## What it is
The first link of a vacuum wafer robot. It joins the robot's base to an existing forearm. As the link swings, its elbow must turn back twice as far, so that the wafer moves in a straight line.

## Who needs it
A firm that leases older wafer-processing tools. Many technicians fit, level and bump these arms, and a stopped tool earns nothing.

## Targets
- 200 a year, at a works cost of up to €2,000.
- Forearm, blade and wafer: 1.5 kg, centred 150 mm from the elbow.
- Wrist reaches 330 mm to either side of the shoulder; end to end of the stroke in 1.5 s.
- Repeats within ±0.2 mm at the wrist.
- Survives a 150 N sideways push by hand, at the link's end or at the forearm's centre of mass.
- At most 350 × 175 × 60 mm, and 2.5 kg.
- High vacuum, 10⁻⁶ mbar; up to 70 °C.
- Fitted and levelled with the forearm on, using ordinary hexagon keys.

## What it must fit
- **Base, outer shaft:** Ø100 head, standing 20 mm clear; Ø29 centring spigot with a groove round its foot; M3 threads, twelve on Ø72 and eight on Ø40.
- **Base, inner shaft:** plain Ø14 h6, ending 26 to 30 mm above that head; gives 4 N m. No power or wiring above the base.
- **Forearm:** 192 mm between its axes; Ø70 seat, six M4 and one Ø3 dowel on Ø58.5. It lies over the link at mid travel.
- **Forearm's hollow centre pulley:** must not turn against the link. Ø43 foot, four M3 and one Ø3 dowel on Ø34; up to 2 N m.

## Maker
A precision machine shop. The link is longer than its mill's travel, so it must go on the gantry machine. It has no boring head for large bores. There is no budget for moulds or patterns.

# The design

**What the stroke and the knocks ask**

The forearm is 192 mm between axes, so my link is too. With equal links and an elbow that turns back twice as far, the wrist stands 2 × 192 × sin θ from the shoulder. The 330 mm needs 59°. I plan for 77° at work and stops at 80°, which gives 374 mm.

The full 154° in 1.5 s peaks at 3.6 rad/s and 4.8 rad/s². The elbow itself then accelerates at up to 2.6 m/s², so turning the forearm takes 1.5 × 0.15 × 2.6 + 0.05 × 4.8 = 0.8 N m. I allow 1.1 for a softer motion profile. At the shoulder, about 0.22 kg m² × 4.8 is 1.1 N m, and the changing geometry adds about half as much. With friction I allow 2 N m against the shaft's 4.

The hand is worse. Near the link's end, 235 mm out, 150 N makes 35 N m. On the forearm it makes 150 × 0.15 = 22.5 N m about the elbow.

**Turning the elbow without slip or backlash**

With no wiring above the base, the elbow must take its motion from the held outer shaft. Gears over 192 mm need idlers, and bring backlash and wear dust. A toothed belt is elastic and outgasses. A closed steel loop is clean but holds by friction. At 100 N a side, with 160° of wrap and a dry friction of 0.2, it slips at about 1.8 N m, not far above the working load, and any knock would lose the elbow's angle.

So I use two open steel bands, wrapped in opposite directions at different heights and pinned at both ends. Pins limit the travel, but ±160° at the elbow still leaves 14° of wrap at one end and 334° at the other.

The shoulder pulley is Ø130, which leaves 6 mm to the body's rim for pins and clips. The elbow pulley is Ø64.95, so that the ratio is exactly 2 at the middle of a 0.1 mm band. Each band is 10 mm wide, in 301 spring stainless, extra hard, with a yield of 1,350 MPa. At 100 N each, one goes slack at 200 N × 32.5 mm = 6.5 N m. Work puts 117 MPa of pull and 326 of bending in the strip, a third of yield. A 0.2 mm band would bend at 652 MPa on every stroke.

The hand's push pulls 22.5 / 0.0325 = 692 N. With bending that is 1,018 MPa, still below yield. A welded 0.4 mm tab doubles each eye.

One band ends on a slider in the shoulder pulley, which a screw and a 30° wedge push along. The elbow is free to turn, so this one screw tensions both bands. A spring would take up heat growth, but it would soften the drive. Heating by 50 K adds only 6.7 × 10⁻⁶ × 50 × 193,000 = 65 N, so I leave the spring out.

**A shoulder round the shaft's head**

The centre is crowded: only 10 mm lies between the inner shaft and the heads of the Ø40 screws, and the coupling must go there. A stack of small bearings has no room. I put one thin-section bearing, 127 × 139.7 × 6.35, round the Ø100 head. The hub's Ø107 dish takes the head, and its slots let the mounting screws go straight down. Four-point contact lets one bearing carry side load and tilt: up to 7 N m from weight, 8 from a push some 50 mm above it, and 692 N × 24.5 mm = 17 from the band that resists the push. These don't all act the same way; the worst pose gives about 21 N m, or 21 / 0.133 = 158 N as a couple. Each race stands 0.2 mm proud and is clamped by its own ring.

The inner shaft's height varies by 4 mm, and it has no key. A slit bronze bush, drawn into a 10° cone by four M3, grips it anywhere. At 0.6 N m each screw pulls about 1,000 N. The leaf under their heads then holds 4 × 1,000 × 0.2 × 12.5 mm = 10 N m, and I estimate 20 on the shaft. A rigid arm from there to the body would fight the bearing. The 1 mm leaf ends in two slim legs that take the thrust lengthwise and bend for height and run-out.

The stop is an acetal block on the body, in a notch of the shoulder pulley. The 35 N m lands about 60 mm out as 580 N on 5.2 × 3.5 mm, or 32 MPa. At 70 °C acetal yields at roughly 40 MPa; PEEK would hold more and outgas less. Under 3 cm³ of it costs little, so the block must become PEEK; the model still has acetal.

**An elbow that can be levelled**

Two 40 × 52 × 7 angular contact bearings sit on a hollow stainless post, their centres 13 mm apart. Weight and push tilt them with about 6.5 N m, or 500 N on each. In a knock the lower band pulls 4 mm below the lower bearing's centre, which adds 692 × 17 / 13 = 905 N there. The flange clamps the outer races and carries the forearm; the retainer clamps the inner races and holds the forearm's fixed pulley. Three M5 set screws tilt the post from below. A key eases the post's six screws from above, through holes in the retainer and the hollow pulley, so the forearm stays on.

**Cutting it at 200 a year**

A cast body would need a pattern, and its pores would hold gas. I mill it from 6061-T6 plate on the gantry machine, from both sides. The rim is 7.5 mm and the floor 4, with a hollow island between the band runs for stiffness. The bearing seat is too wide to bore here, so it is turned, which takes a lathe with 475 mm of swing; the shop must say whether it has one. Round pieces are turned: aluminium for hub, pulleys, flange and clamp rings, 303 stainless for post, retainer, spacers and socket. Covers, bands, tabs and leaf are cut flat by laser. Cap and countersunk screws are bought vented, so that blind holes trap no gas.

**Putting it together**

Hub, large bearing and inner ring go into the body from below, followed by the outer ring; the post goes in from above. Both bands are hooked and clipped to their pulleys on the bench, and the set is lowered in together. Retainer, flange, coupling and stop follow. The bands are tensioned while gauged through an 8 mm port in the flank, and then the covers go on. There are no cables. To fit the link to a robot, only the shoulder cover comes off, sliding out under the forearm.

**Check against the brief**

- Elbow ratio: met, 2 : 1 in reverse.
- Reach: met, 374 mm to either side.
- Stroke time: met by calculation, 2 N m of 4 at the shaft and 1.1 of 6.5 at the bands.
- Payload: met by calculation: 15 N × 150 mm puts 173 N on each elbow bearing, against a static rating of about 3 kN.
- Repeatability: to be tested. At 1.1 N m the bands let the wrist lag about 0.2 mm, which comes back at rest. Warming by 50 K adds 187 × 23.6 × 10⁻⁶ × 50 = 0.22 mm at full reach from the link alone, so the buyer must say whether positions are taught warm.
- Hand push: the bands stay below yield. The rest of the path is to be tested, above all the spot welds and, at 70 °C, the stop block and its two screws. The welds' number and size must first be worked out for 692 N and for fatigue. The elbow has no stop of its own. The same push at the wrist would bring the strip within about 10% of yield.
- Size: met, 316 × 157 × 54 mm, from screw heads to dowel tip.
- Mass: estimated at a little over 2 kg; to be weighed.
- Vacuum: to be tested, with the stop's plastic and greased open bearings as the doubts; their gas must be worked out against the tool's pump.
- 70 °C: met for the bands. The hub outgrows the large bearing's bore by 127 × 13.4 × 10⁻⁶ × 50 = 0.085 mm, against 0.02 mm of play, so that fit and its drag must be worked out anew. The rest is to be tested.
- Fitting and levelling with the forearm on: levelling met if the hollow pulley is open to Ø26, still to be asked of the buyer; fitting missed. Ordinary keys fit every screw, but the coupling's four need a torque driver set to 0.6 N m, as 1 N m would yield them. Before release the coupling must be changed so that a hand on an ordinary key gives it its full grip and can't yield its screws or strip the bush, and it must be tried with keys alone. Stronger screws won't do by themselves: at 2 N m each would pull about 3,300 N instead of 1,000, and bush and socket would have to bear it. Screws, the bush's thread and flange, and the socket's wall must be worked out together for the lightest and the hardest hand, within the Ø32 that lets the hub's inner screws pass. The model doesn't have this change yet. Grease on the shaft or leaf can halve the coupling's grip, so both must be degreased.
- Base and forearm interfaces: met. The fixed pulley's 2 N m puts 118 N on its dowel.
- Volume: no moulds or patterns; 200 a year isn't shown until the machine hours are worked out.
- Cost: not costed; it must be priced against the €2,000 before release. Stock material, flat covers and a single large bearing serve it.

Without its drive the link swings freely; holding it is left to the base.

design.py (build123d, millimetres) builds the pieces and their assembly, and ends with product, the parts list, where each made piece names the folder of its shop programs. Its other words: bodies: what moves as one, the first standing still; joins: how the copies of a body hold; joints: a tree, each at 0 in the pose drawn; holds_by: the pair that keeps a setting, or hand, or load; flexible: thin and springy; stops: copies that meet at the end of a range; couples: gears, screws, belts and cables; order: each copy with the way it comes from, and how far; show: about six seconds of the product at work; stands: false if it is held, hung or bolted down; mounted: what a wall, door or bench holds; bends: pressed aside as the other moves; part_of: the larger machine; in_place: wound, tied or threaded where it sits; carries: the load of its use; yearly: how many are made in a year; spec: the ratings, loads, sizes and flows of such a product; tools: tool points with their payload. Part 1 of 2:

FILE: design.py
"""Drive arm (first link) of a vacuum wafer robot: a shoulder hub and an elbow, coupled 1 : 2 by two steel bands."""

import math

from build123d import *


# The link's frame: the shoulder axis is z, the elbow lies on +x, the pocketed face is z = 0 and the rear cover lies toward +z.
# Sizes that end in _Z are heights in this frame.

# ---- Fits and threads
EDGE, SLOT_EDGE = 0.3, 0.2  # broken edges
LEAD = 0.5  # lead-in of seats and spigots
SLIP = 0.02  # a bearing journal or spigot is this much under its bore
PRESS = 0.02  # a dowel's hole is reamed this much under it
M3, M4, M5 = 3, 4, 5
TAP_DRILL = {M3: 2.5, M4: 3.3, M5: 4.2}
CLEAR = {M3: 3.4}
PITCH = {M3: 0.5, M4: 0.7, M5: 0.8}
THREAD_DEPTH, DRILL_DEPTH = 6.5, 8  # blind M3 holes
CBORE_D, CBORE_DEPTH = 6, 3.2  # takes an ISO 4762 M3 head
CSINK_D = 6.72  # takes an ISO 10642 M3 head
VENT_D = 1  # through screws and anchor pins, so that no blind hole traps air in the vacuum
DOWEL_D, DOWEL_L, LONG_DOWEL_L, DOWEL_DEPTH = 3, 8, 14, 5  # ISO 2338
DOWEL_DRILL, DOWEL_PRESS, DOWEL_SLIP = 2.8, DOWEL_D - PRESS, DOWEL_D + SLIP
REAM_PAST, DRILL_PAST = 0.5, 1.2  # reamer and drill go this far past a pin's end

# ---- Body
SPAN = 192
BIG_R, SMALL_R = 78.5, 45.5
FLANK = math.degrees(math.asin((BIG_R - SMALL_R) / SPAN))
BODY_T = 33
BOSS_H = 6
ROUND_R, ROUND_FROM, ROUND_RUNOUT = 1.5, 58, 1.5  # the face's edge is rounded from here along each flank, round the elbow
POCKET_INSET, POCKET_ELBOW_R, POCKET_CORNER, POCKET_DEPTH = 21.5, 47.5, 12.5, 26
RIM, FLOOR_T, ISLAND_WALL = 7.5, 4, 3
ISLAND_R, ISLAND_TOP = 69, POCKET_DEPTH + ISLAND_WALL  # toward the shoulder its wall is thick, for the stop block and the drive leaf
LEDGE_D = 136.5  # shoulder behind the outer race
ELBOW_HOLE_D = 13
POST_BC, POST_SCREWS = 22, 6
LEVEL_BC, LEVEL_SCREWS, LEVEL_ANGLE = 35.5, 3, 30
LEVEL_L = 5  # set screws, sunk in these holes, level the post while its six screws are eased from the back
SEAT_D, SEAT_Z = 46, 9  # the post's seat
POST_PILOT_D, POST_PILOT_H = 16, 2.5
POST_DOWEL_R, POST_SLOT_L, POST_SLOT_DEPTH = 16.5, 3.6, 3.5  # a dowel in a radial slot clocks the post, and lets it tilt
PORT_AT, PORT_Z, PORT_PITCH = 116.5, 9.5, 24  # along the flank, behind the face, between the screws
PORT_D = 8  # the band's tension is gauged through it
PLATE_L, PLATE_W, PLATE_T, PLATE_CORNER = 34, 12, 1, 2  # under the two screws on the flank

# ---- Shoulder bearing: thin section, 5 x 5.5 x 0.25 inch, four-point contact; bore, outside and width
BIG_BORE, BIG_OD, BIG_B, BIG_BALL, BIG_BALLS = 127, 139.7, 6.35, 3.175, 32
SLUG_D, SLUG_L = 3, 6  # PTFE spacers between the balls
BIG_NIP = 0.2  # the races stand so far proud of boss and hub, so the rings squeeze even a bearing that is 0.13 under width
BIG_FRONT_Z = -BOSS_H - BIG_NIP
BIG_SEAT_Z = BIG_FRONT_Z + BIG_B

# ---- Clamp rings
CLAMP_T, CLAMP_SCREWS = 3, 8
OUTER_CLAMP_ID, OUTER_BC = 136, 151
INNER_CLAMP_OD, INNER_CLAMP_ID, INNER_BC = 129, 108, 114

# ---- Shoulder hub: its slots take the screws of the base's outer shaft
HUB_CLOCK = -4.5  # slots and clamp screws against the link's centre line, at mid travel
DISH_D, DISH_Z, DISH_FILLET = 107, 2, 2
NOSE_D, NOSE_Z = 32, DISH_Z - DISH_FILLET
RECESS_D, RECESS_Z, HUB_BORE = 29, 12, 15.5
SLOT_BC, SLOTS, SLOT_W, SLOT_ARC = 72, 12, 3.4, 7.5
EYE_BC, EYES, EYE_W, EYE_ARC = 40, 8, 4.1, 3.5
HUB_FLANGE_D, HUB_BACK = 130, 7
HUB_PILOT_D, HUB_PILOT_Z, HUB_PILOT_PLAY = 124, 4.5, 0.06  # H7/g6 in the pulley
CUP_D, CUP_Z = 33, 14.5

# ---- Band drive: at 100 N a band it carries 6.5 N m at the elbow before one goes slack; a 1.5 s stroke asks for 1.1
# The strip is extra-hard 301, yield 1350 MPa. A stroke puts 117 MPa of pull and 326 of bending in it, a third of that.
# A hand's 150 N on the forearm pulls 700 N: 700 MPa in the strip, and 620 at the edge of an eye with its tab.
RATIO, SWING, OVERTRAVEL = 2, 80, 3  # the shoulder turns SWING each way to its stops, the elbow RATIO times as far
STROKE = SWING - OVERTRAVEL  # the working stroke ends short of the stops
BAND_T, BAND_W, BAND_TAIL, BAND_HOLE = 0.1, 10, 5, 4.1
TAB_T, BIG_TAB_NOSE, SMALL_TAB_NOSE = 0.4, 12, 6.5  # a tab doubles each eye, and reaches so far ahead of it
LOW_BAND_Z, HIGH_BAND_Z = 10.5, 21.5
BIG_TRACK_R = 65
SMALL_TRACK_R = (BIG_TRACK_R + BAND_T / 2) / RATIO - BAND_T / 2  # the ratio holds at the band's middle
BAND_LEAN = math.degrees(math.asin((BIG_TRACK_R - SMALL_TRACK_R) / SPAN))
BAND_TOUCH = 90 - BAND_LEAN  # where the free span leaves both pulleys
# From the free span to the pin, at mid travel. At one stop the tab still lies on its track; at the other the span clears its clip by 0.6.
BIG_WRAP, SMALL_WRAP = 180 - BAND_TOUCH, 174
PIN_D, PIN_NECK, PIN_HEAD = 4, BAND_T + TAB_T + 0.1, 0.7
PIN_FOOT_D, PIN_DEPTH, PIN_SUNK, PIN_LEAD = 5, 4.3, 0.2, 0.7  # an anchor pin is pressed home on its hole's flat floor
PIN_DRILL, PIN_PRESS = 4.8, PIN_FOOT_D - 0.03  # a ground pin in a reamed hole
CLIP_GROOVE_D, CLIP_OD, CLIP_T, CLIP_GROOVE_W = 3.2, 7, 0.6, 0.7  # DIN 6799 3.2
PIN_GROOVE_TOP = PIN_NECK + CLIP_GROOVE_W

# ---- Shoulder pulley, its stop and its tensioner
PULLEY_Z, PULLEY_TOP, PULLEY_ID, PULLEY_RIM, PULLEY_FLANGE_Z = 4.8, 32.5, 98, 5, 12
PULLEY_BC, PULLEY_SCREWS, PULLEY_SCREW_ANGLE = 113, 6, 30
HOLLOW_W, HOLLOW_ARC = 14, 298  # the rim is thinned over this arc; the rest houses the tensioner
STOP_L, STOP_W, STOP_T, STOP_CORNER, STOP_NOTCH_Z = 24, 32, 3.5, 1, 27
STOP_X, STOP_NOSE, STOP_PITCH = 74, 18, 22  # its two screws, and its reach from them over the pulley's rim
# Slider and wedge have a PTFE film, and go in with PFPE vacuum grease, as does their screw: 0.1 N m on it gives 100 N, and they let go
# when it is eased. The tensioner is rigid, since a spring would soften the drive; screwed right home it gives 500 N, which the bands bear.
GUIDE_R, GUIDE_W, GUIDE_Z, GUIDE_PLAY = 56, 8, 15.5, 0.1
TAKE_UP, LET_OFF = 2.5, 1.5  # room for the slider each way; the wedge drives it 2.3, of which the bands' stretch and play take 0.6
WEDGE_ANGLE, WEDGE_AT, WEDGE_FOOT, WEDGE_Z, WEDGE_H = 30, 12.5, 3, 19.5, 8
SLIDER_TAIL, SLIDER_H, SLIDER_TOE_Z = 7.5, 13, 20
SLIDER_W, GUIDE_BACK = GUIDE_W - GUIDE_PLAY, SLIDER_TAIL + TAKE_UP
SLIDER_BORE, SLIDER_CBORE_D, SLIDER_CBORE_DEPTH, SLIDER_FOOT_D, SLIDER_FOOT_T = 6, 7.5, 1.6, 7, 1.5
WINDOW_W, WINDOW_Y = SLIDER_BORE + TAKE_UP + LET_OFF, (LET_OFF - TAKE_UP) / 2

# ---- Elbow: a matched pair of 71808 bearings, 40 x 52 x 7, back to back on a fixed post
SMALL_BORE, SMALL_OD, SMALL_B, SMALL_BALL, SMALL_BALLS = 40, 52, 7, 3, 28
INNER_LAND_D, OUTER_LAND_D = 43.5, 48.5  # shoulders that touch one ring only
LOW_BEARING_Z, SPACER_H = 11, 6
SPACER_Z = LOW_BEARING_Z + SMALL_B
HIGH_BEARING_Z = SPACER_Z + SPACER_H
STACK_TOP = HIGH_BEARING_Z + SMALL_B
SPACER_PLAY = 0.1
UNDERCUT_D, UNDERCUT_W = SMALL_OD + 0.4, 1.1  # at the pulley's shoulder, so that the outer ring's small corner seats flat
SMALL_NIP = 0.4  # retainer and flange stay so far off post and pulley, and bear on the races alone
POST_BORE, POST_BASE_Z, POST_TOP = 28, 14, STACK_TOP - SMALL_NIP
RETAINER_D, RETAINER_Z, RETAINER_SEAT_Z, RETAINER_TOP, RETAINER_RELIEF = 47.5, 29, 37, 38, 0.6
RETAINER_BC, RETAINER_SCREWS, REGISTER_D = 34, 4, 43
RETAINER_DOWEL_ANGLE, RETAINER_DOWEL_HOLE = 22.5, 3.1  # the post's dowel passes through the retainer, and clocks the forearm's fixed pulley
KEY_HOLE_D = 3.8  # a 2.5 key reaches each post screw through the retainer and the forearm's hollow pulley
FLANGE_Z = 33
ELBOW_PULLEY_Z, ELBOW_PULLEY_TOP = PULLEY_Z, FLANGE_Z - SMALL_NIP
FLANGE_D, FLANGE_T, FLANGE_BC, FLANGE_SCREWS, FLANGE_DOWEL_ANGLE = 70, 6, 58.5, 6, 15  # the dowel clocks the forearm too
FLANGE_TOP = FLANGE_Z + FLANGE_T
FLANGE_SLOT_L = 3.6  # the spigot centres the flange; the dowel stands in a radial slot, and only clocks it

# ---- Drive coupling: a taper bush grips the base's inner shaft, a plain 14 h6, at any angle and height
# As on a shrink disc, only cone and screws are greased; the bore, the shaft and the leaf's seat are degreased and go together dry.
# Its four screws, at 0.6 N m, hold 20 N m on the shaft and 10 on the leaf, against 4 at work. The leaf takes the torque to the body,
# and gives way to all else: 0.5 mm of height costs under 10 N, and 0.03 of run-out 6 N. Its two screws are tightened last, on the robot.
SHAFT_D, TAPER_ANGLE, TAPER_D = 14, 10, 18.5  # the cone's half angle, and its size at the socket's mouth
SOCKET_D, SOCKET_Z, SOCKET_PILOT_D = 32, 21.5, 18.5  # slim enough for the hub's inner screws to pass
SOCKET_BC, SOCKET_SCREWS, SOCKET_SCREW_ANGLE = 25, 4, 45
BUSH_Z, BUSH_FLANGE_T, BUSH_TOP, BUSH_SLIT = 16.5, 4, 28, 3
LEAF_Z, LEAF_T, LEAF_PLAY, LEAF_FILLET = 27.5, 1, 0.2, 1.5
LEAF_REACH, LEAF_ROOT_W, LEAF_TIP_W = 67.5, 28, 8  # the arm
LEAF_PITCH, LEAF_LEG_W, LEAF_EYE_D = 54, 1.5, 7  # the two legs across its tip
LEAF_TOP = LEAF_Z + LEAF_T
LEAF_SEAT_X, RELIEF_X, RELIEF_L, RELIEF_W, RELIEF_DEPTH = 71.5, 64.5, 49, 10, 1  # the island's step for the eyes, and its relief under the legs

# ---- Covers: they carry nothing. The shoulder's slides off alone, with the forearm in place, and bares hub screws, coupling and tensioner
COVER_T, COVER_INSET, COVER_GAP, SEAM_X, SEAM_W = 2.5, 4.2, 0.75, 88, 0.4
COVER_TOP = BODY_T + COVER_T
COVER_BIG_ANGLES, COVER_SMALL_ANGLES, COVER_FLANK_STEPS = (153, 100), (45,), (64, 90, 160)
ACCESS_D = 5  # a key reaches the tension screw at mid travel

UP = (Align.CENTER, Align.CENTER, Align.MIN)


def polar(r, angle, x=0):
    return x + r * math.cos(math.radians(angle)), r * math.sin(math.radians(angle))


def circle_of(bc, count, start=0, x=0):
    """The centres of a bolt circle."""
    return [polar(bc / 2, start + 360 * k / count, x) for k in range(count)]


def on_flank(along, inset, side):
    """A point so far along a flank from the shoulder's tangent, and so far inside it."""
    (x, y), (dx, dy) = polar(BIG_R - inset, 90 - FLANK), polar(along, -FLANK)
    return x + dx, side * (y + dy)


def at_height(points, z):
    return [(x, y, z) for x, y in points]


def cone_height(d):
    """The point of a 118 degree drill."""
    return d / 2 / math.tan(math.radians(59))


def slope_at(z):
    """How far the wedge's sloping face stands from the slider's pin at height z."""
    return WEDGE_AT - WEDGE_FOOT - (z - WEDGE_Z) * math.tan(math.radians(WEDGE_ANGLE))


def taper_at(z):
    """The diameter of the coupling's cone at height z."""
    return TAPER_D - 2 * (z - SOCKET_Z) * math.tan(math.radians(TAPER_ANGLE))


OUTER_HOLES = circle_of(OUTER_BC, CLAMP_SCREWS)
INNER_HOLES = circle_of(INNER_BC, CLAMP_SCREWS, HUB_CLOCK)
PULLEY_HOLES = circle_of(PULLEY_BC, PULLEY_SCREWS, PULLEY_SCREW_ANGLE)
PULLEY_DOWEL = (PULLEY_BC / 2, 0)
POST_HOLES = circle_of(POST_BC, POST_SCREWS)
POST_DOWEL = (0, POST_DOWEL_R)
LEVEL_HOLES = circle_of(LEVEL_BC, LEVEL_SCREWS, LEVEL_ANGLE)
RETAINER_HOLES = circle_of(RETAINER_BC, RETAINER_SCREWS)
RETAINER_DOWEL = polar(RETAINER_BC / 2, RETAINER_DOWEL_ANGLE)
WRIST_PULLEY_HOLES = circle_of(RETAINER_BC, RETAINER_SCREWS, 180 / RETAINER_SCREWS)
FLANGE_HOLES = circle_of(FLANGE_BC, FLANGE_SCREWS)
FOREARM_HOLES = circle_of(FLANGE_BC, FLANGE_SCREWS, 180 / FLANGE_SCREWS)
FLANGE_DOWEL = polar(FLANGE_BC / 2, FLANGE_DOWEL_ANGLE)
SOCKET_HOLES = circle_of(SOCKET_BC, SOCKET_SCREWS, SOCKET_SCREW_ANGLE)
LEAF_HOLES = [(LEAF_REACH, side * LEAF_PITCH / 2) for side in (-1, 1)]
COVER_SIDE = [*(polar(BIG_R - COVER_INSET, a) for a in COVER_BIG_ANGLES), *(on_flank(s, COVER_INSET, 1) for s in COVER_FLANK_STEPS),
              *(polar(SMALL_R - COVER_INSET, a, SPAN) for a in COVER_SMALL_ANGLES)]
COVER_HOLES = COVER_SIDE + [(x, -y) for x, y in reversed(COVER_SIDE)]
SHOULDER_COVER_HOLES, REAR_COVER_HOLES = [(x, y) for x, y in COVER_HOLES if x < SEAM_X], [(x, y) for x, y in COVER_HOLES if x > SEAM_X]
STOP_HOLES = [(STOP_X, side * STOP_PITCH / 2) for side in (-1, 1)]
TENSION_SCREW = (-GUIDE_R, WEDGE_AT)
PORT = Plane((*on_flank(PORT_AT, 0, -1), PORT_Z), x_dir=(*polar(1, FLANK), 0), z_dir=(*polar(1, FLANK - 90), 0))
PORT_HOLES = [(-PORT_PITCH / 2, 0), (PORT_PITCH / 2, 0)]


def radial(r, angle, z):
    """A plane on a pulley's track: its z points outward."""
    return Plane((*polar(r, angle), z), x_dir=(*polar(1, angle + 90), 0), z_dir=(*polar(1, angle), 0))


BIG_ANCHOR = radial(BIG_TRACK_R, 180, LOW_BAND_Z)
SLIDER_ANCHOR = radial(BIG_TRACK_R, 180, HIGH_BAND_Z)
SMALL_ANCHORS = [radial(SMALL_TRACK_R, SMALL_WRAP - BAND_TOUCH, LOW_BAND_Z), radial(SMALL_TRACK_R, BAND_TOUCH - SMALL_WRAP, HIGH_BAND_Z)]


# ---- Sketches and cutters that several pieces share
def teardrop(inset=0):
    """The link's outline, or a line so far inside it."""
    big, small, touch = BIG_R - inset, SMALL_R - inset, 90 - FLANK
    with BuildSketch(mode=Mode.PRIVATE) as outline:
        with BuildLine():
            ThreePointArc(polar(big, touch), (-big, 0), polar(big, -touch))
            Line(polar(big, -touch), polar(small, -touch, SPAN))
            ThreePointArc(polar(small, -touch, SPAN), (SPAN + small, 0), polar(small, touch, SPAN))
            Line(polar(small, touch, SPAN), polar(big, touch))
        make_face()
    return outline.sketch


def field(inset, shoulder_r, elbow_r, corner):
    """The area between the two joints, so far inside the flanks."""
    with BuildSketch(mode=Mode.PRIVATE) as outline:
        add(teardrop(inset))
        Circle(shoulder_r, mode=Mode.SUBTRACT)
        with Locations((SPAN, 0)):
            Circle(elbow_r, mode=Mode.SUBTRACT)
        fillet(outline.vertices(), corner)
    return outline.sketch


def pocket(grown=0):
    """The lightening pocket between the band runs, or a line so far outside it."""
    return field(POCKET_INSET - grown, BIG_R - grown, POCKET_ELBOW_R - grown, POCKET_CORNER + grown)


def island():
    """The outside of the walls that stand round the pocket, inside the link."""
    return field(POCKET_INSET - ISLAND_WALL, ISLAND_R, POCKET_ELBOW_R - ISLAND_WALL, POCKET_CORNER + ISLAND_WALL)


def arc_slots(bc, count, width, arc, start):
    """Curved slots on a bolt circle."""
    with BuildSketch(mode=Mode.PRIVATE) as slots:
        for k in range(count):
            with BuildLine(mode=Mode.PRIVATE):
                path = CenterArc((0, 0), bc / 2, start + 360 * k / count - arc / 2, arc)
            SlotArc(path, width)
    return slots.sketch


def stop_notch():
    """The gap in the shoulder pulley's rim in which the stop block travels."""
    with BuildSketch(mode=Mode.PRIVATE) as notch:
        reach = 2 * BIG_TRACK_R
        Polygon((0, 0), polar(reach, -SWING), (reach, 0), polar(reach, SWING), align=None)
        offset(amount=STOP_W / 2, kind=Kind.INTERSECTION)
    return notch.sketch


def section(corners):
    """Half the section of a round piece, from corners (diameter, z) or (diameter, z, chamfer)."""
    with BuildSketch(Plane.XZ, mode=Mode.PRIVATE) as half:
        with BuildLine():
            Polyline([(c[0] / 2, c[1]) for c in corners], close=True)
        make_face()
        for d, z, size in (c for c in corners if len(c) == 3):
            chamfer(half.vertices().sort_by_distance((d / 2, z, 0))[0], size)
    return half.sketch


def blind_hole(d, depth, drill_d, drill_depth):
    """What a drill and then a tap or reamer take out, from z = 0 downward."""
    with BuildPart(mode=Mode.PRIVATE) as cutter:
        revolve(section([(0, 0), (d, 0), (d, -depth), (drill_d, -depth), (drill_d, -drill_depth), (0, -drill_depth - cone_height(drill_d))]), Axis.Z)
    return cutter.part


def tapped_hole():
    return blind_hole(M3, THREAD_DEPTH, TAP_DRILL[M3], DRILL_DEPTH)


def dowel_hole():
    return blind_hole(DOWEL_PRESS, DOWEL_DEPTH + REAM_PAST, DOWEL_DRILL, DOWEL_DEPTH + DRILL_PAST)


def anchor_hole():
    """A reamed hole with a lead-in and a flat floor, from z = 0 downward."""
    reamed, mouth = REAM_PAST - PIN_DEPTH, PIN_PRESS + 2 * EDGE
    with BuildPart(mode=Mode.PRIVATE) as cutter:
        revolve(section([(0, 0), (mouth, 0), (PIN_PRESS, -EDGE), (PIN_PRESS, reamed), (PIN_DRILL, reamed), (PIN_DRILL, -PIN_DEPTH), (0, -PIN_DEPTH)]), Axis.Z)
    return cutter.part


def edge_round():
    """The stock that the corner-rounding cutter takes off the face's edge, with its two run-outs."""
    start, touch = on_flank(ROUND_FROM, 0, 1), 90 - FLANK
    with BuildPart(mode=Mode.PRIVATE) as cutter:
        with BuildLine() as path:
            Line(start, polar(SMALL_R, touch, SPAN))
            ThreePointArc(polar(SMALL_R, touch, SPAN), (SPAN + SMALL_R, 0), polar(SMALL_R, -touch, SPAN))
            Line(polar(SMALL_R, -touch, SPAN), on_flank(ROUND_FROM, 0, -1))
        with BuildSketch(Plane(start, x_dir=(*polar(1, touch), 0), z_dir=(*polar(1, -FLANK), 0))) as corner:
            with Locations((-ROUND_R, ROUND_R)):
                Rectangle(ROUND_R + ROUND_RUNOUT, 2 * ROUND_R, align=(Align.MIN, Align.MAX))
                Circle(ROUND_R, mode=Mode.SUBTRACT)
        sweep(path=path.line)
        run_out = revolve(corner.sketch, Axis(on_flank(ROUND_FROM, -ROUND_RUNOUT, 1), (0, 0, 1)), mode=Mode.PRIVATE)
        add([run_out, mirror(run_out, Plane.XZ, mode=Mode.PRIVATE)])
    return cutter.part


# ---- Link
# The wall round the shoulder bearing, with its H7 seat
SEAT_SECTION = [(BIG_OD, -BOSS_H, LEAD), (2 * BIG_R, -BOSS_H), (2 * BIG_R, FLOOR_T), (LEDGE_D, FLOOR_T), (LEDGE_D, BIG_SEAT_Z), (BIG_OD, BIG_SEAT_Z)]


def make_body():
    with BuildPart() as body:
        extrude(teardrop(), BODY_T)
        add(edge_round(), mode=Mode.SUBTRACT)
        Cylinder(BIG_R, FLOOR_T, align=UP, mode=Mode.SUBTRACT)
        revolve(section(SEAT_SECTION), Axis.Z)
        extrude(pocket(), POCKET_DEPTH, dir=(0, 0, 1), mode=Mode.SUBTRACT)
        # Two wells and two band channels, round the island behind the pocket
        with BuildSketch(Plane.XY.offset(FLOOR_T)):
            add(teardrop(RIM))
            add(island(), mode=Mode.SUBTRACT)
            with Locations((SPAN, 0)):
                Circle(SEAT_D / 2, mode=Mode.SUBTRACT)
        extrude(amount=BODY_T, mode=Mode.SUBTRACT)
        with BuildSketch(Plane.XY.offset(ISLAND_TOP)):
            add(island())
        extrude(amount=BODY_T, mode=Mode.SUBTRACT)
        # The island's step for the drive leaf, the relief under its legs, and the screws of leaf and stop block
        with BuildSketch(Plane.XY.offset(LEAF_Z)):
            add(island())
            split(bisect_by=Plane.YZ.offset(LEAF_SEAT_X), keep=Keep.BOTTOM)
        extrude(amount=BODY_T, mode=Mode.SUBTRACT)
        with BuildSketch(Plane.XY.offset(LEAF_Z - RELIEF_DEPTH)):
            with Locations((RELIEF_X, 0)):
                SlotOverall(RELIEF_L, RELIEF_W, rotation=90)
        extrude(amount=BODY_T, mode=Mode.SUBTRACT)
        with Locations(at_height(LEAF_HOLES, LEAF_Z) + at_height(STOP_HOLES, ISLAND_TOP)):
            add(tapped_hole(), mode=Mode.SUBTRACT)
        with Locations((SPAN, 0, SEAT_Z)):
            Cylinder(SEAT_D / 2, BODY_T, align=UP, mode=Mode.SUBTRACT)
        with Locations(at_height(OUTER_HOLES, -BOSS_H)):
            add(tapped_hole(), rotation=(180, 0, 0), mode=Mode.SUBTRACT)
        # Elbow: through hole, the post's pilot and dowel, its screws (tapped from inside, open to the face as vents) and its levelling screws
        with Locations((SPAN, 0, SEAT_Z)):
            CounterBoreHole(ELBOW_HOLE_D / 2, POST_PILOT_D / 2, POST_PILOT_H + LEAD, SEAT_Z)
            CounterSinkHole(ELBOW_HOLE_D / 2, POST_PILOT_D / 2 + EDGE, SEAT_Z, 90)
            with Locations(POST_HOLES):
                CounterBoreHole(TAP_DRILL[M3] / 2, M3 / 2, THREAD_DEPTH, SEAT_Z)
            with Locations(LEVEL_HOLES):
                Hole(M5 / 2, SEAT_Z)
            with Locations(POST_DOWEL):
                add(dowel_hole(), mode=Mode.SUBTRACT)
        chamfer([edge for edge in body.edges().filter_by(GeomType.CIRCLE) if edge.is_closed and abs(edge.arc_center.Z) < EDGE and edge.arc_center.X > BIG_R], EDGE)
        # The covers' screws
        with Locations(at_height(COVER_HOLES, BODY_T)):
            add(tapped_hole(), mode=Mode.SUBTRACT)
        # Tension port
        with BuildSketch(PORT):
            Circle(PORT_D / 2)
            with Locations(PORT_HOLES):
                Circle(M3 / 2)
        extrude(amount=-RIM, mode=Mode.SUBTRACT)
    return body.part


def ring_section(outside, inside, height):
    """A plain ring, its edges broken on the side z = 0."""
    return [(inside, 0, EDGE), (outside, 0, EDGE), (outside, height), (inside, height)]


OUTER_CLAMP_SECTION = ring_section(2 * BIG_R, OUTER_CLAMP_ID, CLAMP_T)
INNER_CLAMP_SECTION = ring_section(INNER_CLAMP_OD, INNER_CLAMP_ID, CLAMP_T)


def make_outer_clamp():
    with BuildPart() as ring:
        revolve(section(OUTER_CLAMP_SECTION), Axis.Z)
        with Locations(OUTER_HOLES):
            Hole(CLEAR[M3] / 2)
    return ring.part


def make_inner_clamp():
    with BuildPart() as ring:
        revolve(section(INNER_CLAMP_SECTION), Axis.Z)
        with Locations(INNER_HOLES):
            Hole(CLEAR[M3] / 2)
    return ring.part


def make_side_plate():
    with BuildPart() as plate:
        with BuildSketch():
            RectangleRounded(PLATE_L, PLATE_W, PLATE_CORNER)
            with Locations(PORT_HOLES):
                Circle(CLEAR[M3] / 2, mode=Mode.SUBTRACT)
        extrude(amount=PLATE_T)
    return plate.part


def cover_outline(side):
    """The link's outline on one side of the seam: -1 toward the shoulder, 1 toward the elbow."""
    with BuildSketch(mode=Mode.PRIVATE) as outline:
        add(teardrop())
        split(bisect_by=Plane.YZ.offset(SEAM_X + side * SEAM_W / 2), keep=Keep.TOP if side > 0 else Keep.BOTTOM)
        fillet(outline.vertices().sort_by(Axis.X, reverse=side < 0)[:2], PLATE_CORNER)
    return outline.sketch


def cover_plate(side, opening, opening_d, holes):
    with BuildPart() as cover:
        with BuildSketch():
            add(cover_outline(side))
            with Locations(opening):
                Circle(opening_d / 2, mode=Mode.SUBTRACT)
        extrude(amount=COVER_T)
        with Locations(at_height(holes, COVER_T)):
            CounterSinkHole(CLEAR[M3] / 2, CSINK_D / 2, counter_sink_angle=90)
    return cover.part


def make_shoulder_cover():
    return cover_plate(-1, TENSION_SCREW, ACCESS_D, SHOULDER_COVER_HOLES)


def make_rear_cover():
    return cover_plate(1, (SPAN, 0), FLANGE_D + 2 * COVER_GAP, REAR_COVER_HOLES)


def stop_outline():
    with BuildSketch(mode=Mode.PRIVATE) as outline:
        with Locations((STOP_X - STOP_NOSE, 0)):
            RectangleRounded(STOP_L, STOP_W, STOP_CORNER, align=(Align.MIN, Align.CENTER))
    return outline.sketch


def make_stop_block():  # on the island, across the shoulder pulley's rim and clear over the drive leaf
    with BuildPart() as block:
        extrude(stop_outline(), STOP_T)
        with Locations(at_height(STOP_HOLES, STOP_T)):
            CounterSinkHole(CLEAR[M3] / 2, CSINK_D / 2, counter_sink_angle=90)
    return block.part


# ---- Drive coupling
BUSH_FLANGE_TOP = BUSH_Z + BUSH_FLANGE_T
SOCKET_SECTION = [(TAPER_D, SOCKET_Z), (SOCKET_D, SOCKET_Z, EDGE), (SOCKET_D, LEAF_Z, EDGE), (SOCKET_PILOT_D, LEAF_Z), (SOCKET_PILOT_D, LEAF_TOP, EDGE),
                  (taper_at(LEAF_TOP), LEAF_TOP)]
BUSH_SECTION = [(SHAFT_D, BUSH_Z, 2 * LEAD), (SOCKET_D, BUSH_Z, EDGE), (SOCKET_D, BUSH_FLANGE_TOP, EDGE), (taper_at(BUSH_FLANGE_TOP), BUSH_FLANGE_TOP),
                (taper_at(BUSH_TOP), BUSH_TOP), (SHAFT_D, BUSH_TOP)]


def make_drive_socket():  # its screws clamp the leaf on it, and draw the bush up into its cone
    with BuildPart() as socket:
        revolve(section(SOCKET_SECTION), Axis.Z)
        with Locations(at_height(SOCKET_HOLES, LEAF_Z)):
            Hole(CLEAR[M3] / 2)
    return socket.part


def make_taper_bush():  # slit, so that the cone closes it on the shaft; a tap on the eased screws frees it
    with BuildPart() as bush:
        revolve(section(BUSH_SECTION), Axis.Z)
        Box(SOCKET_D, BUSH_SLIT, BUSH_TOP, align=(Align.MIN, Align.CENTER, Align.MIN), mode=Mode.SUBTRACT)
        with Locations(at_height(SOCKET_HOLES, BUSH_FLANGE_TOP)):
            Hole(M3 / 2)
    return bush.part


def leaf_outline():
    """A tapering arm, stiff in its own plane, with two slim legs across its tip."""
    with BuildSketch(mode=Mode.PRIVATE) as outline:
        Circle(SOCKET_D / 2)
        Polygon((0, -LEAF_ROOT_W / 2), (LEAF_REACH, -LEAF_TIP_W / 2), (LEAF_REACH, LEAF_TIP_W / 2), (0, LEAF_ROOT_W / 2), align=None)
        with Locations((LEAF_REACH, 0)):
            Rectangle(LEAF_LEG_W, LEAF_PITCH)
        with Locations(LEAF_HOLES):
            Circle(LEAF_EYE_D / 2)
        fillet(outline.vertices().filter_by_position(Axis.X, LEAF_REACH - LEAF_LEG_W, LEAF_REACH + LEAF_LEG_W), LEAF_FILLET)
    return outline.sketch


def make_drive_leaf():
    with BuildPart() as leaf:
        with BuildSketch():
            add(leaf_outline())
            Circle((SOCKET_PILOT_D + LEAF_PLAY) / 2, mode=Mode.SUBTRACT)
            with Locations(SOCKET_HOLES + LEAF_HOLES):
                Circle(CLEAR[M3] / 2, mode=Mode.SUBTRACT)
        extrude(amount=LEAF_T)
    return leaf.part


# ---- Shoulder
HUB_SECTION = [(HUB_BORE, RECESS_Z, EDGE), (RECESS_D, RECESS_Z), (RECESS_D, NOSE_Z, EDGE), (DISH_D, NOSE_Z), (DISH_D, -BOSS_H, EDGE),
               (BIG_BORE - SLIP, -BOSS_H, LEAD), (BIG_BORE - SLIP, BIG_SEAT_Z), (HUB_FLANGE_D, BIG_SEAT_Z), (HUB_FLANGE_D, HUB_PILOT_Z),
               (HUB_PILOT_D - HUB_PILOT_PLAY, HUB_PILOT_Z), (HUB_PILOT_D - HUB_PILOT_PLAY, HUB_BACK, LEAD), (CUP_D, HUB_BACK), (CUP_D, CUP_Z, LEAD),
               (HUB_BORE, CUP_Z)]


def make_shoulder_hub():
    with BuildPart() as hub:
        revolve(section(HUB_SECTION), Axis.Z)
        # The dish's floor, blended into its wall and into the centre nose
        with BuildSketch(Plane.XZ):
            with Locations(((DISH_D + NOSE_D) / 4, NOSE_Z)):
                SlotOverall((DISH_D - NOSE_D) / 2, 2 * DISH_FILLET)
        revolve(axis=Axis.Z, mode=Mode.SUBTRACT)
        extrude(arc_slots(SLOT_BC, SLOTS, SLOT_W, SLOT_ARC, HUB_CLOCK), HUB_BACK, dir=(0, 0, 1), mode=Mode.SUBTRACT)
        chamfer(hub.edges(Select.NEW).filter_by_position(Axis.Z, DISH_Z - SLOT_EDGE, DISH_Z + SLOT_EDGE), SLOT_EDGE)
        extrude(arc_slots(EYE_BC, EYES, EYE_W, EYE_ARC, HUB_CLOCK), HUB_BACK, dir=(0, 0, 1), mode=Mode.SUBTRACT)
        with Locations(at_height(INNER_HOLES, -BOSS_H)):
            add(tapped_hole(), rotation=(180, 0, 0), mode=Mode.SUBTRACT)
        with Locations(at_height(PULLEY_HOLES, HUB_BACK)):
            add(tapped_hole(), mode=Mode.SUBTRACT)
        with Locations((*PULLEY_DOWEL, HUB_BACK)):
            add(dowel_hole(), mode=Mode.SUBTRACT)
    return hub.part


SHOULDER_PULLEY_SECTION = [(PULLEY_ID, HUB_BACK), (HUB_PILOT_D, HUB_BACK), (HUB_PILOT_D, PULLEY_Z, EDGE), (2 * BIG_TRACK_R, PULLEY_Z, EDGE),
                           (2 * BIG_TRACK_R, PULLEY_TOP, EDGE), (PULLEY_ID, PULLEY_TOP)]


def pulley_hollow():
    return arc_slots(2 * (BIG_TRACK_R - PULLEY_RIM) - HOLLOW_W, 1, HOLLOW_W, HOLLOW_ARC, 0)


def make_shoulder_pulley():
    with BuildPart() as pulley:
        revolve(section(SHOULDER_PULLEY_SECTION), Axis.Z)
        with BuildSketch(Plane.XY.offset(PULLEY_FLANGE_Z)):
            add(pulley_hollow())
        extrude(amount=PULLEY_TOP, mode=Mode.SUBTRACT)
        with BuildSketch(Plane.XY.offset(STOP_NOTCH_Z)):
            add(stop_notch())
        extrude(amount=PULLEY_TOP, mode=Mode.SUBTRACT)
        # Guide for slider and wedge, and the window for the slider's pin
        with BuildSketch(Plane.XY.offset(GUIDE_Z)):
            with Locations((-GUIDE_R, (WEDGE_AT - GUIDE_BACK) / 2)):
                SlotCenterToCenter(WEDGE_AT + GUIDE_BACK, GUIDE_W, rotation=90)
            with Locations((-GUIDE_R, WINDOW_Y)):
                Rectangle(BIG_TRACK_R, WINDOW_W, align=(Align.MAX, Align.CENTER))
        extrude(amount=PULLEY_TOP, mode=Mode.SUBTRACT)
        with Locations((*TENSION_SCREW, GUIDE_Z)):
            Hole(M3 / 2, GUIDE_Z)
        with Locations(at_height(PULLEY_HOLES, PULLEY_FLANGE_Z)):
            Hole(CLEAR[M3] / 2, PULLEY_FLANGE_Z)
        with Locations((*PULLEY_DOWEL, PULLEY_FLANGE_Z)):
            Hole(DOWEL_SLIP / 2, PULLEY_FLANGE_Z)
        with Locations(BIG_ANCHOR):
            add(anchor_hole(), mode=Mode.SUBTRACT)
    return pulley.part


def slider_outline():
    """The slider seen along its pin: x runs toward the wedge, y is the link's z."""
    top = GUIDE_Z + SLIDER_H
    corners = [(-SLIDER_TAIL, GUIDE_Z), (slope_at(SLIDER_TOE_Z), GUIDE_Z), (slope_at(SLIDER_TOE_Z), SLIDER_TOE_Z), (slope_at(top), top), (-SLIDER_TAIL, top)]
    return [(x, z - HIGH_BAND_Z) for x, z in corners]


def make_slider():
    with BuildPart() as slider:
        with BuildSketch():
            Polygon(*slider_outline(), align=None)
        extrude(amount=SLIDER_W)
        with Locations((0, 0, SLIDER_W)):
            CounterBoreHole(SLIDER_BORE / 2, SLIDER_CBORE_D / 2, SLIDER_CBORE_DEPTH)
    return slider.part


def wedge_outline():
    """The wedge seen along its screw: a round back that bears in the end of the guide."""
    with BuildSketch(mode=Mode.PRIVATE) as outline:
        Circle(SLIDER_W / 2)
        Rectangle(WEDGE_AT - slope_at(WEDGE_Z + WEDGE_H), SLIDER_W, align=(Align.MAX, Align.CENTER))
    return outline.sketch


def make_wedge():
    with BuildPart() as wedge:
        extrude(wedge_outline(), WEDGE_H)
        split(bisect_by=Plane((-WEDGE_FOOT, 0, 0), z_dir=(math.cos(math.radians(WEDGE_ANGLE)), 0, math.sin(math.radians(WEDGE_ANGLE)))))
        Hole(CLEAR[M3] / 2)
    return wedge.part


# Above the track: the neck that the band swivels on, the clip's groove and the head
CLIP_GROOVE = [(PIN_D, PIN_NECK), (CLIP_GROOVE_D, PIN_NECK), (CLIP_GROOVE_D, PIN_GROOVE_TOP), (PIN_D, PIN_GROOVE_TOP)]
PIN_TOP = PIN_GROOVE_TOP + PIN_HEAD
ANCHOR_PIN_SECTION = [(VENT_D, -PIN_DEPTH), (PIN_FOOT_D, -PIN_DEPTH, PIN_LEAD), (PIN_FOOT_D, -PIN_SUNK), (PIN_D, -PIN_SUNK), *CLIP_GROOVE,
                      (PIN_D, PIN_TOP, EDGE), (VENT_D, PIN_TOP)]
SLIDER_SEAT = GUIDE_R - SLIDER_W / 2 + SLIDER_CBORE_DEPTH - BIG_TRACK_R
SLIDER_PIN_SECTION = [(0, SLIDER_SEAT - SLIDER_FOOT_T), (SLIDER_FOOT_D, SLIDER_SEAT - SLIDER_FOOT_T, EDGE), (SLIDER_FOOT_D, SLIDER_SEAT),
                      (SLIDER_BORE - SLIP, SLIDER_SEAT), (SLIDER_BORE - SLIP, 0), (PIN_D, 0), *CLIP_GROOVE, (PIN_D, PIN_TOP, EDGE), (0, PIN_TOP)]


def make_anchor_pin():
    with BuildPart() as pin:
        revolve(section(ANCHOR_PIN_SECTION), Axis.Z)
    return pin.part


def make_slider_pin():  # a slip fit; its foot is shut in between the slider and the guide's wall
    with BuildPart() as pin:
        revolve(section(SLIDER_PIN_SECTION), Axis.Z)
    return pin.part


def make_band():  # a flat strip, drawn as it is sprung round the pulleys at mid travel, before it is tensioned
    big_end = BAND_TOUCH + BIG_WRAP + math.degrees(BAND_TAIL / BIG_TRACK_R)
    small_end = BAND_TOUCH - SMALL_WRAP - math.degrees(BAND_TAIL / SMALL_TRACK_R)
    with BuildPart() as band:
        with BuildSketch():
            with BuildLine():
                for lift in (0, BAND_T):
                    big, small = BIG_TRACK_R + lift, SMALL_TRACK_R + lift
                    CenterArc((0, 0), big, BAND_TOUCH, big_end - BAND_TOUCH)
                    Line(polar(big, BAND_TOUCH), polar(small, BAND_TOUCH, SPAN))
                    CenterArc((SPAN, 0), small, BAND_TOUCH, small_end - BAND_TOUCH)
                Line(polar(BIG_TRACK_R, big_end), polar(BIG_TRACK_R + BAND_T, big_end))
                Line(polar(SMALL_TRACK_R, small_end, SPAN), polar(SMALL_TRACK_R + BAND_T, small_end, SPAN))
            make_face()
        extrude(amount=BAND_W / 2, both=True)
        with Locations(radial(BIG_TRACK_R, BAND_TOUCH + BIG_WRAP, 0).location, Pos(SPAN, 0) * radial(SMALL_TRACK_R, BAND_TOUCH - SMALL_WRAP, 0).location):
            Hole(BAND_HOLE / 2, LEAD)
    return band.part


def band_tab(track_r, nose):
    """A doubler, curved to lie on the band round the z axis: its eye is on +x, and its nose toward +y."""
    with BuildPart() as tab:
        with BuildSketch(Plane.XZ.rotated((0, 0, -math.degrees(BAND_TAIL / track_r)))):
            with Locations((track_r + BAND_T, 0)):
                Rectangle(TAB_T, BAND_W, align=(Align.MIN, Align.CENTER))
        revolve(axis=Axis.Z, revolution_arc=math.degrees((BAND_TAIL + nose) / track_r))
        with Locations(radial(track_r, 0, 0)):
            Hole(BAND_HOLE / 2, PIN_D)
    return tab.part


def make_shoulder_tab():  # long enough to bridge the slider's window
    return band_tab(BIG_TRACK_R, BIG_TAB_NOSE)


def make_elbow_tab():
    return band_tab(SMALL_TRACK_R, SMALL_TAB_NOSE)


# ---- Elbow
POST_SECTION = [(ELBOW_HOLE_D, SEAT_Z - POST_PILOT_H), (POST_PILOT_D - SLIP, SEAT_Z - POST_PILOT_H, LEAD), (POST_PILOT_D - SLIP, SEAT_Z),
                (INNER_LAND_D, SEAT_Z, EDGE), (INNER_LAND_D, LOW_BEARING_Z), (SMALL_BORE - SLIP, LOW_BEARING_Z), (SMALL_BORE - SLIP, POST_TOP, LEAD),
                (POST_BORE, POST_TOP, LEAD), (POST_BORE, POST_BASE_Z), (ELBOW_HOLE_D, POST_BASE_Z)]
INNER_SPACER_SECTION = ring_section(INNER_LAND_D, SMALL_BORE + SPACER_PLAY, SPACER_H)
OUTER_SPACER_SECTION = ring_section(SMALL_OD - SPACER_PLAY, OUTER_LAND_D, SPACER_H)
ELBOW_PULLEY_SECTION = [(OUTER_LAND_D, ELBOW_PULLEY_Z), (2 * SMALL_TRACK_R, ELBOW_PULLEY_Z, EDGE), (2 * SMALL_TRACK_R, ELBOW_PULLEY_TOP, EDGE),
                        (SMALL_OD, ELBOW_PULLEY_TOP, LEAD), (SMALL_OD, LOW_BEARING_Z), (OUTER_LAND_D, LOW_BEARING_Z)]
FLANGE_SECTION = [(OUTER_LAND_D, STACK_TOP), (SMALL_OD - SLIP, STACK_TOP, EDGE), (SMALL_OD - SLIP, FLANGE_Z), (FLANGE_D, FLANGE_Z, EDGE),
                  (FLANGE_D, FLANGE_TOP, LEAD), (OUTER_LAND_D, FLANGE_TOP, LEAD)]
RETAINER_SECTION = [(ELBOW_HOLE_D, RETAINER_Z), (POST_BORE - SLIP, RETAINER_Z, LEAD), (POST_BORE - SLIP, STACK_TOP), (INNER_LAND_D, STACK_TOP),
                    (INNER_LAND_D, STACK_TOP + RETAINER_RELIEF), (RETAINER_D, STACK_TOP + RETAINER_RELIEF), (RETAINER_D, RETAINER_TOP, EDGE),
                    (REGISTER_D, RETAINER_TOP, EDGE), (REGISTER_D, RETAINER_SEAT_Z), (ELBOW_HOLE_D, RETAINER_SEAT_Z)]


def post_slot():
    with BuildSketch(mode=Mode.PRIVATE) as slot:
        with Locations(POST_DOWEL):
            SlotOverall(POST_SLOT_L, DOWEL_SLIP, rotation=90)
    return slot.sketch


def make_elbow_post():
    with BuildPart() as post:
        revolve(section(POST_SECTION), Axis.Z)
        with Locations(at_height(POST_HOLES, POST_BASE_Z)):
            Hole(CLEAR[M3] / 2, POST_BASE_Z - SEAT_Z)
        with Locations(at_height(RETAINER_HOLES, POST_TOP)):
            add(tapped_hole(), mode=Mode.SUBTRACT)
        with Locations((*RETAINER_DOWEL, POST_TOP)):
            add(dowel_hole(), mode=Mode.SUBTRACT)
        with BuildSketch(Plane.XY.offset(SEAT_Z)):
            add(post_slot())
        extrude(amount=POST_SLOT_DEPTH, mode=Mode.SUBTRACT)
    return post.part


def make_inner_spacer():  # ground to the outer spacer's length, so that the pair keeps its own preload
    with BuildPart() as spacer:
        revolve(section(INNER_SPACER_SECTION), Axis.Z)
    return spacer.part


def make_outer_spacer():
    with BuildPart() as spacer:
        revolve(section(OUTER_SPACER_SECTION), Axis.Z)
    return spacer.part


def make_elbow_pulley():
    with BuildPart() as pulley:
        revolve(section(ELBOW_PULLEY_SECTION), Axis.Z)
        with Locations((0, 0, LOW_BEARING_Z)):
            Cylinder(UNDERCUT_D / 2, UNDERCUT_W, align=UP, mode=Mode.SUBTRACT)
        with Locations(at_height(FLANGE_HOLES, ELBOW_PULLEY_TOP)):
            add(tapped_hole(), mode=Mode.SUBTRACT)
        with Locations((*FLANGE_DOWEL, ELBOW_PULLEY_TOP)):
            add(dowel_hole(), mode=Mode.SUBTRACT)
        with Locations(SMALL_ANCHORS):
            add(anchor_hole(), mode=Mode.SUBTRACT)
    return pulley.part


def flange_slot():
    with BuildSketch(mode=Mode.PRIVATE) as slot:
        with Locations(FLANGE_DOWEL):
            SlotOverall(FLANGE_SLOT_L, DOWEL_SLIP, rotation=FLANGE_DOWEL_ANGLE)
    return slot.sketch


def make_elbow_flange():  # clamps the outer races and carries the forearm on six M4
    with BuildPart() as flange:
        revolve(section(FLANGE_SECTION), Axis.Z)
        with Locations(at_height(FLANGE_HOLES, FLANGE_TOP)):
            CounterBoreHole(CLEAR[M3] / 2, CBORE_D / 2, CBORE_DEPTH)
        with Locations(at_height(FOREARM_HOLES, FLANGE_TOP)):
            Hole(M4 / 2)
        with BuildSketch(Plane.XY.offset(FLANGE_Z)):
            add(flange_slot())
        extrude(amount=FLANGE_T, mode=Mode.SUBTRACT)
    return flange.part


def make_inner_retainer():  # clamps the inner races; its register and four M3 take the forearm's fixed pulley
    with BuildPart() as retainer:
        revolve(section(RETAINER_SECTION), Axis.Z)
        with Locations((0, 0, RETAINER_SEAT_Z)):
            with Locations(RETAINER_HOLES):
                CounterBoreHole(CLEAR[M3] / 2, CBORE_D / 2, CBORE_DEPTH)
            with Locations(WRIST_PULLEY_HOLES):
                Hole(M3 / 2)
            with Locations(POST_HOLES):
                Hole(KEY_HOLE_D / 2)
            with Locations(RETAINER_DOWEL):
                Hole(RETAINER_DOWEL_HOLE / 2)
    return retainer.part


# ---- Bought parts
def race(bore, outside, width, ball, outer):
    """One ring of a thin-section bearing, with the balls' groove."""
    pitch = (bore + outside) / 2
    small, large = (pitch + 0.6 * ball, outside) if outer else (bore, pitch - 0.6 * ball)
    with BuildPart() as ring:
        with BuildSketch(Plane.XZ):
            with Locations(((small + large) / 4, width / 2)):
                Rectangle((large - small) / 2, width)
            chamfer(vertices(), EDGE)
            with Locations((pitch / 2, width / 2)):
                Circle(0.52 * ball, mode=Mode.SUBTRACT)
        revolve(axis=Axis.Z)
    return ring.part


def make_shoulder_bearing_outer():
    return race(BIG_BORE, BIG_OD, BIG_B, BIG_BALL, True)


def make_shoulder_bearing_inner():
    return race(BIG_BORE, BIG_OD, BIG_B, BIG_BALL, False)


def make_shoulder_bearing_balls():
    with BuildPart() as balls:
        with Locations(at_height(circle_of((BIG_BORE + BIG_OD) / 2, BIG_BALLS), BIG_B / 2)):
            Sphere(BIG_BALL / 2)
    return balls.part


def make_shoulder_bearing_slugs():
    pitch = (BIG_BORE + BIG_OD) / 2
    with BuildPart() as slugs:
        with Locations((0, 0, BIG_B / 2)):
            with PolarLocations(pitch / 2, BIG_BALLS, 180 / BIG_BALLS):
                Cylinder(SLUG_D / 2, SLUG_L, rotation=(90, 0, 0))
    return slugs.part


def make_elbow_bearing_outer():  # an angular contact ring has one low shoulder; both are drawn full
    return race(SMALL_BORE, SMALL_OD, SMALL_B, SMALL_BALL, True)


def make_elbow_bearing_inner():
    return race(SMALL_BORE, SMALL_OD, SMALL_B, SMALL_BALL, False)


def make_elbow_bearing_balls():
    pitch = (SMALL_BORE + SMALL_OD) / 2
    with BuildPart() as balls:
        with BuildSketch(Plane.XZ):
            with Locations((pitch / 2, SMALL_B / 2 + 0.2 * SMALL_BALL)):
                Rectangle(0.35 * SMALL_BALL, 0.8 * SMALL_BALL)
        revolve(axis=Axis.Z)
        with Locations(at_height(circle_of(pitch, SMALL_BALLS), SMALL_B / 2)):
            Sphere(SMALL_BALL / 2)
    return balls.part


def socket_screw(corners, key, top, depth, vented=False):
    """A screw from its section, with a hexagon socket sunk from its top."""
    with BuildPart() as screw:
        revolve(section(corners), Axis.Z)
        with BuildSketch(Plane.XY.offset(top)):
            RegularPolygon(key / 2, 6, major_radius=False)
        extrude(amount=-depth, mode=Mode.SUBTRACT)
        if vented:
            Hole(VENT_D / 2)
    return screw.part


def make_cap_screw(length):  # ISO 4762 M3
    return socket_screw([(0, -length), (M3, -length, EDGE), (M3, 0), (5.5, 0), (5.5, 3, EDGE), (0, 3)], 2.5, 3, 1.65, vented=True)

def make_countersunk_screw(length):  # ISO 10642 M3
    return socket_screw([(0, -length), (M3, -length, EDGE), (M3, (M3 - CSINK_D) / 2), (CSINK_D, 0), (0, 0)], 2, 0, 1.3, vented=True)


def make_button_screw(length):  # ISO 7380 M3
    return socket_screw([(0, -length), (M3, -length, EDGE), (M3, 0), (5.7, 0), (5.7, 0.25), (5.2, 0.7), (4.2, 1.2), (2.6, 1.65), (0, 1.65)], 2, 1.65, 1)


def make_set_screw(length):  # ISO 4026 M5
    return socket_screw([(0, -length), (M5, -length, LEAD), (M5, 0), (0, 0)], 2.5, 0, 2)


def make_dowel(length):  # ISO 2338
    with BuildPart() as dowel:
        Cylinder(DOWEL_D / 2, length, align=UP)
        chamfer(dowel.edges().filter_by(GeomType.CIRCLE), EDGE)
    return dowel.part


def make_clip():  # DIN 6799 3.2
    with BuildPart() as clip:
        with BuildSketch():
            Circle(CLIP_OD / 2)
            Circle(CLIP_GROOVE_D / 2, mode=Mode.SUBTRACT)
            Rectangle(CLIP_OD, 0.85 * CLIP_GROOVE_D, align=(Align.MIN, Align.CENTER), mode=Mode.SUBTRACT)
        extrude(amount=CLIP_T)
    return clip.part


LINK = Pos(0, 0, BIG_R) * Rot(-90, 0, 0) * Rot(0, 0, FLANK)
ELBOW = LINK * Pos(SPAN, 0, 0)
FLIP = Rot(180, 0, 0)
ANCHORS = [LINK * BIG_ANCHOR.location, *(ELBOW * plane.location for plane in SMALL_ANCHORS)]
SLIDER_PIN = LINK * SLIDER_ANCHOR.location
BANDS = [LINK * Pos(0, 0, LOW_BAND_Z) * FLIP, LINK * Pos(0, 0, HIGH_BAND_Z)]
CLIPS = [place * Pos(0, 0, PIN_NECK) * Rot(0, 0, turn) for place, turn in zip((*ANCHORS, SLIDER_PIN), (90, 90, -90, -90))]  # each opens toward the other band

if __name__ == "__main__":
    short_screw, long_screw, cover_screw = make_cap_screw(8), make_cap_screw(10), make_countersunk_screw(8)
    port_screw, level_screw, dowel = make_button_screw(6), make_set_screw(LEVEL_L), make_dowel(DOWEL_L)
    socket_bolt, leaf_screw, long_dowel = make_cap_screw(12), make_cap_screw(6), make_dowel(LONG_DOWEL_L)
    band, shoulder_tab, elbow_tab, pin, clip = make_band(), make_shoulder_tab(), make_elbow_tab(), make_anchor_pin(), make_clip()
    outer, inner, balls = make_elbow_bearing_outer(), make_elbow_bearing_inner(), make_elbow_bearing_balls()
    shoulder_bearing, elbow_bearings = LINK * Pos(0, 0, BIG_FRONT_Z), [ELBOW * Pos(0, 0, z) for z in (LOW_BEARING_Z, HIGH_BEARING_Z)]
    clamp_z = BIG_FRONT_Z - CLAMP_T
    assembly = Compound(children=[
        LINK * make_body(),  # Body-1
        LINK * make_shoulder_hub(),  # Shoulder hub-1
        shoulder_bearing * make_shoulder_bearing_outer(),  # Shoulder bearing outer ring-1
        shoulder_bearing * make_shoulder_bearing_inner(),  # Shoulder bearing inner ring-1
        shoulder_bearing * make_shoulder_bearing_balls(),  # Shoulder bearing balls-1
        shoulder_bearing * make_shoulder_bearing_slugs(),  # Shoulder bearing slugs-1
        LINK * Pos(0, 0, clamp_z) * make_outer_clamp(),  # Outer clamp ring-1
        LINK * Pos(0, 0, clamp_z) * make_inner_clamp(),  # Inner clamp ring-1
        *[LINK * Pos(x, y, clamp_z) * FLIP * short_screw for x, y in OUTER_HOLES],  # Outer ring screw
        *[LINK * Pos(x, y, clamp_z) * FLIP * short_screw for x, y in INNER_HOLES],  # Inner ring screw
        LINK * make_shoulder_pulley(),  # Shoulder pulley-1
        LINK * Pos(*PULLEY_DOWEL, HUB_BACK - DOWEL_DEPTH) * dowel,  # Pulley dowel-1
        *[LINK * Pos(x, y, PULLEY_FLANGE_Z) * long_screw for x, y in PULLEY_HOLES],  # Pulley screw
        LINK * Plane((-GUIDE_R - SLIDER_W / 2, 0, HIGH_BAND_Z), x_dir=(0, 1, 0), z_dir=(1, 0, 0)).location * make_slider(),  # Slider-1
        LINK * Pos(*TENSION_SCREW, WEDGE_Z) * Rot(0, 0, 90) * make_wedge(),  # Wedge-1
        LINK * Pos(*TENSION_SCREW, WEDGE_Z + WEDGE_H) * make_cap_screw(16),  # Tension screw-1
        SLIDER_PIN * make_slider_pin(),  # Slider pin-1
        *[place * pin for place in ANCHORS],  # Anchor pin
        *[place * clip for place in CLIPS],  # Band clip
        *[place * band for place in BANDS],  # Band
        *[place * Rot(0, 0, BAND_TOUCH + BIG_WRAP) * FLIP * shoulder_tab for place in BANDS],  # Shoulder tab
        *[place * Pos(SPAN, 0, 0) * Rot(0, 0, BAND_TOUCH - SMALL_WRAP) * elbow_tab for place in BANDS],  # Elbow tab
        ELBOW * make_elbow_post(),  # Elbow post-1
        ELBOW * Pos(*POST_DOWEL, SEAT_Z - DOWEL_DEPTH) * dowel,  # Post dowel-1
        *[ELBOW * Pos(x, y, POST_BASE_Z) * long_screw for x, y in POST_HOLES],  # Post screw
        *[ELBOW * Pos(x, y, SEAT_Z - LEVEL_L) * FLIP * level_screw for x, y in LEVEL_HOLES],  # Levelling screw
        *[place * outer for place in elbow_bearings],  # Elbow bearing outer ring
        *[place * inner for place in elbow_bearings],  # Elbow bearing inner ring
        *[place * balls for place in elbow_bearings],  # Elbow bearing balls
        ELBOW * Pos(0, 0, SPACER_Z) * make_inner_spacer(),  # Inner spacer-1
        ELBOW * Pos(0, 0, SPACER_Z) * make_outer_spacer(),  # Outer spacer-1
        ELBOW * make_elbow_pulley(),  # Elbow pulley-1
        ELBOW * make_elbow_flange(),  # Elbow flange-1
        ELBOW * Pos(*FLANGE_DOWEL, ELBOW_PULLEY_TOP - DOWEL_DEPTH) * long_dowel,  # Flange dowel-1
        *[ELBOW * Pos(x, y, FLANGE_TOP - CBORE_DEPTH) * short_screw for x, y in FLANGE_HOLES],  # Flange screw
        ELBOW * make_inner_retainer(),  # Inner retainer-1
        ELBOW * Pos(*RETAINER_DOWEL, POST_TOP - DOWEL_DEPTH) * long_dowel,  # Retainer dowel-1
        *[ELBOW * Pos(x, y, RETAINER_SEAT_Z - CBORE_DEPTH) * short_screw for x, y in RETAINER_HOLES],  # Retainer screw
        LINK * make_drive_socket(),  # Drive socket-1
        LINK * make_taper_bush(),  # Taper bush-1
        *[LINK * Pos(x, y, LEAF_TOP) * socket_bolt for x, y in SOCKET_HOLES],  # Socket screw
        LINK * Pos(0, 0, LEAF_Z) * make_drive_leaf(),  # Drive leaf-1
        *[LINK * Pos(x, y, LEAF_TOP) * leaf_screw for x, y in LEAF_HOLES],  # Leaf screw
        LINK * Pos(0, 0, ISLAND_TOP) * make_stop_block(),  # Stop block-1
        *[LINK * Pos(x, y, ISLAND_TOP + STOP_T) * cover_screw for x, y in STOP_HOLES],  # Stop screw
        LINK * Pos(0, 0, BODY_T) * make_rear_cover(),  # Rear cover-1
        LINK * Pos(0, 0, BODY_T) * make_shoulder_cover(),  # Shoulder cover-1
        *[LINK * Pos(x, y, COVER_TOP) * cover_screw for x, y in COVER_HOLES],  # Cover screw
        LINK * PORT.location * make_side_plate(),  # Side plate-1
        *[LINK * PORT.location * Pos(x, y, PLATE_T) * port_screw for x, y in PORT_HOLES],  # Side screw
    ])


def copies(name, count):
    return [f"{name}-{k + 1}" for k in range(count)]


def made(folder, material, finish):
    return {"folder": folder, "material": material, "finish": finish}


def standard(name):
    return {"bought": name, "material": "stainless steel A2", "finish": "stainless steel"}


def way(place):
    """The direction of a place's z in the product."""
    return tuple(Plane(place).z_dir)


def put(names, side, travel=60):
    return {"put": [names] if isinstance(names, str) else names, "from": side, "travel": travel}


ALUMINIUM, STAINLESS, SPRING, BRONZE, ACETAL = "aluminium 6061-T6", "stainless steel 303", "stainless spring steel 301", "phosphor bronze", "acetal (POM)"
SHOULDER_BEARING = "thin section bearing 127 x 139.7 x 6.35, four-point, preloaded, 440C, vacuum grease"
ELBOW_BEARING = "thin section bearing 40 x 52 x 7, angular contact, matched for light preload, 440C, vacuum grease"
FRONT, BACK, FLANK_OUT = (0, -1, 0), (0, 1, 0), way(LINK * PORT.location)
FOREARM_KG, FOREARM_OFFSET = 1.5, 150  # forearm, blade and one 300 mm wafer, and their centre's distance from the elbow
FOREARM_SEAT = ELBOW * Pos(0, 0, FLANGE_TOP)

HUB_BODY = ["Shoulder hub-1", "Shoulder bearing inner ring-1", "Inner clamp ring-1", *copies("Inner ring screw", CLAMP_SCREWS), "Shoulder pulley-1",
            "Pulley dowel-1", *copies("Pulley screw", PULLEY_SCREWS), "Slider-1", "Wedge-1", "Tension screw-1", "Slider pin-1", "Anchor pin-1",
            "Band clip-1", "Band clip-4", *copies("Shoulder tab", 2)]
ELBOW_BODY = ["Elbow pulley-1", *copies("Elbow bearing outer ring", 2), *copies("Elbow bearing balls", 2), "Outer spacer-1", "Elbow flange-1", "Flange dowel-1",
              *copies("Flange screw", FLANGE_SCREWS), "Anchor pin-2", "Anchor pin-3", "Band clip-2", "Band clip-3", *copies("Elbow tab", 2)]
LINK_BODY = ["Body-1", "Shoulder bearing outer ring-1", "Shoulder bearing balls-1", "Shoulder bearing slugs-1", "Outer clamp ring-1",
             *copies("Outer ring screw", CLAMP_SCREWS), *copies("Band", 2), "Elbow post-1", "Post dowel-1", *copies("Post screw", POST_SCREWS),
             *copies("Levelling screw", LEVEL_SCREWS), *copies("Elbow bearing inner ring", 2), "Inner spacer-1", "Inner retainer-1", "Retainer dowel-1",
             *copies("Retainer screw", RETAINER_SCREWS), "Drive socket-1", "Taper bush-1", *copies("Socket screw", SOCKET_SCREWS), "Drive leaf-1",
             *copies("Leaf screw", len(LEAF_HOLES)), "Stop block-1", *copies("Stop screw", len(STOP_HOLES)), "Rear cover-1", "Shoulder cover-1",
             *copies("Cover screw", len(COVER_HOLES)), "Side plate-1", *copies("Side screw", 2)]
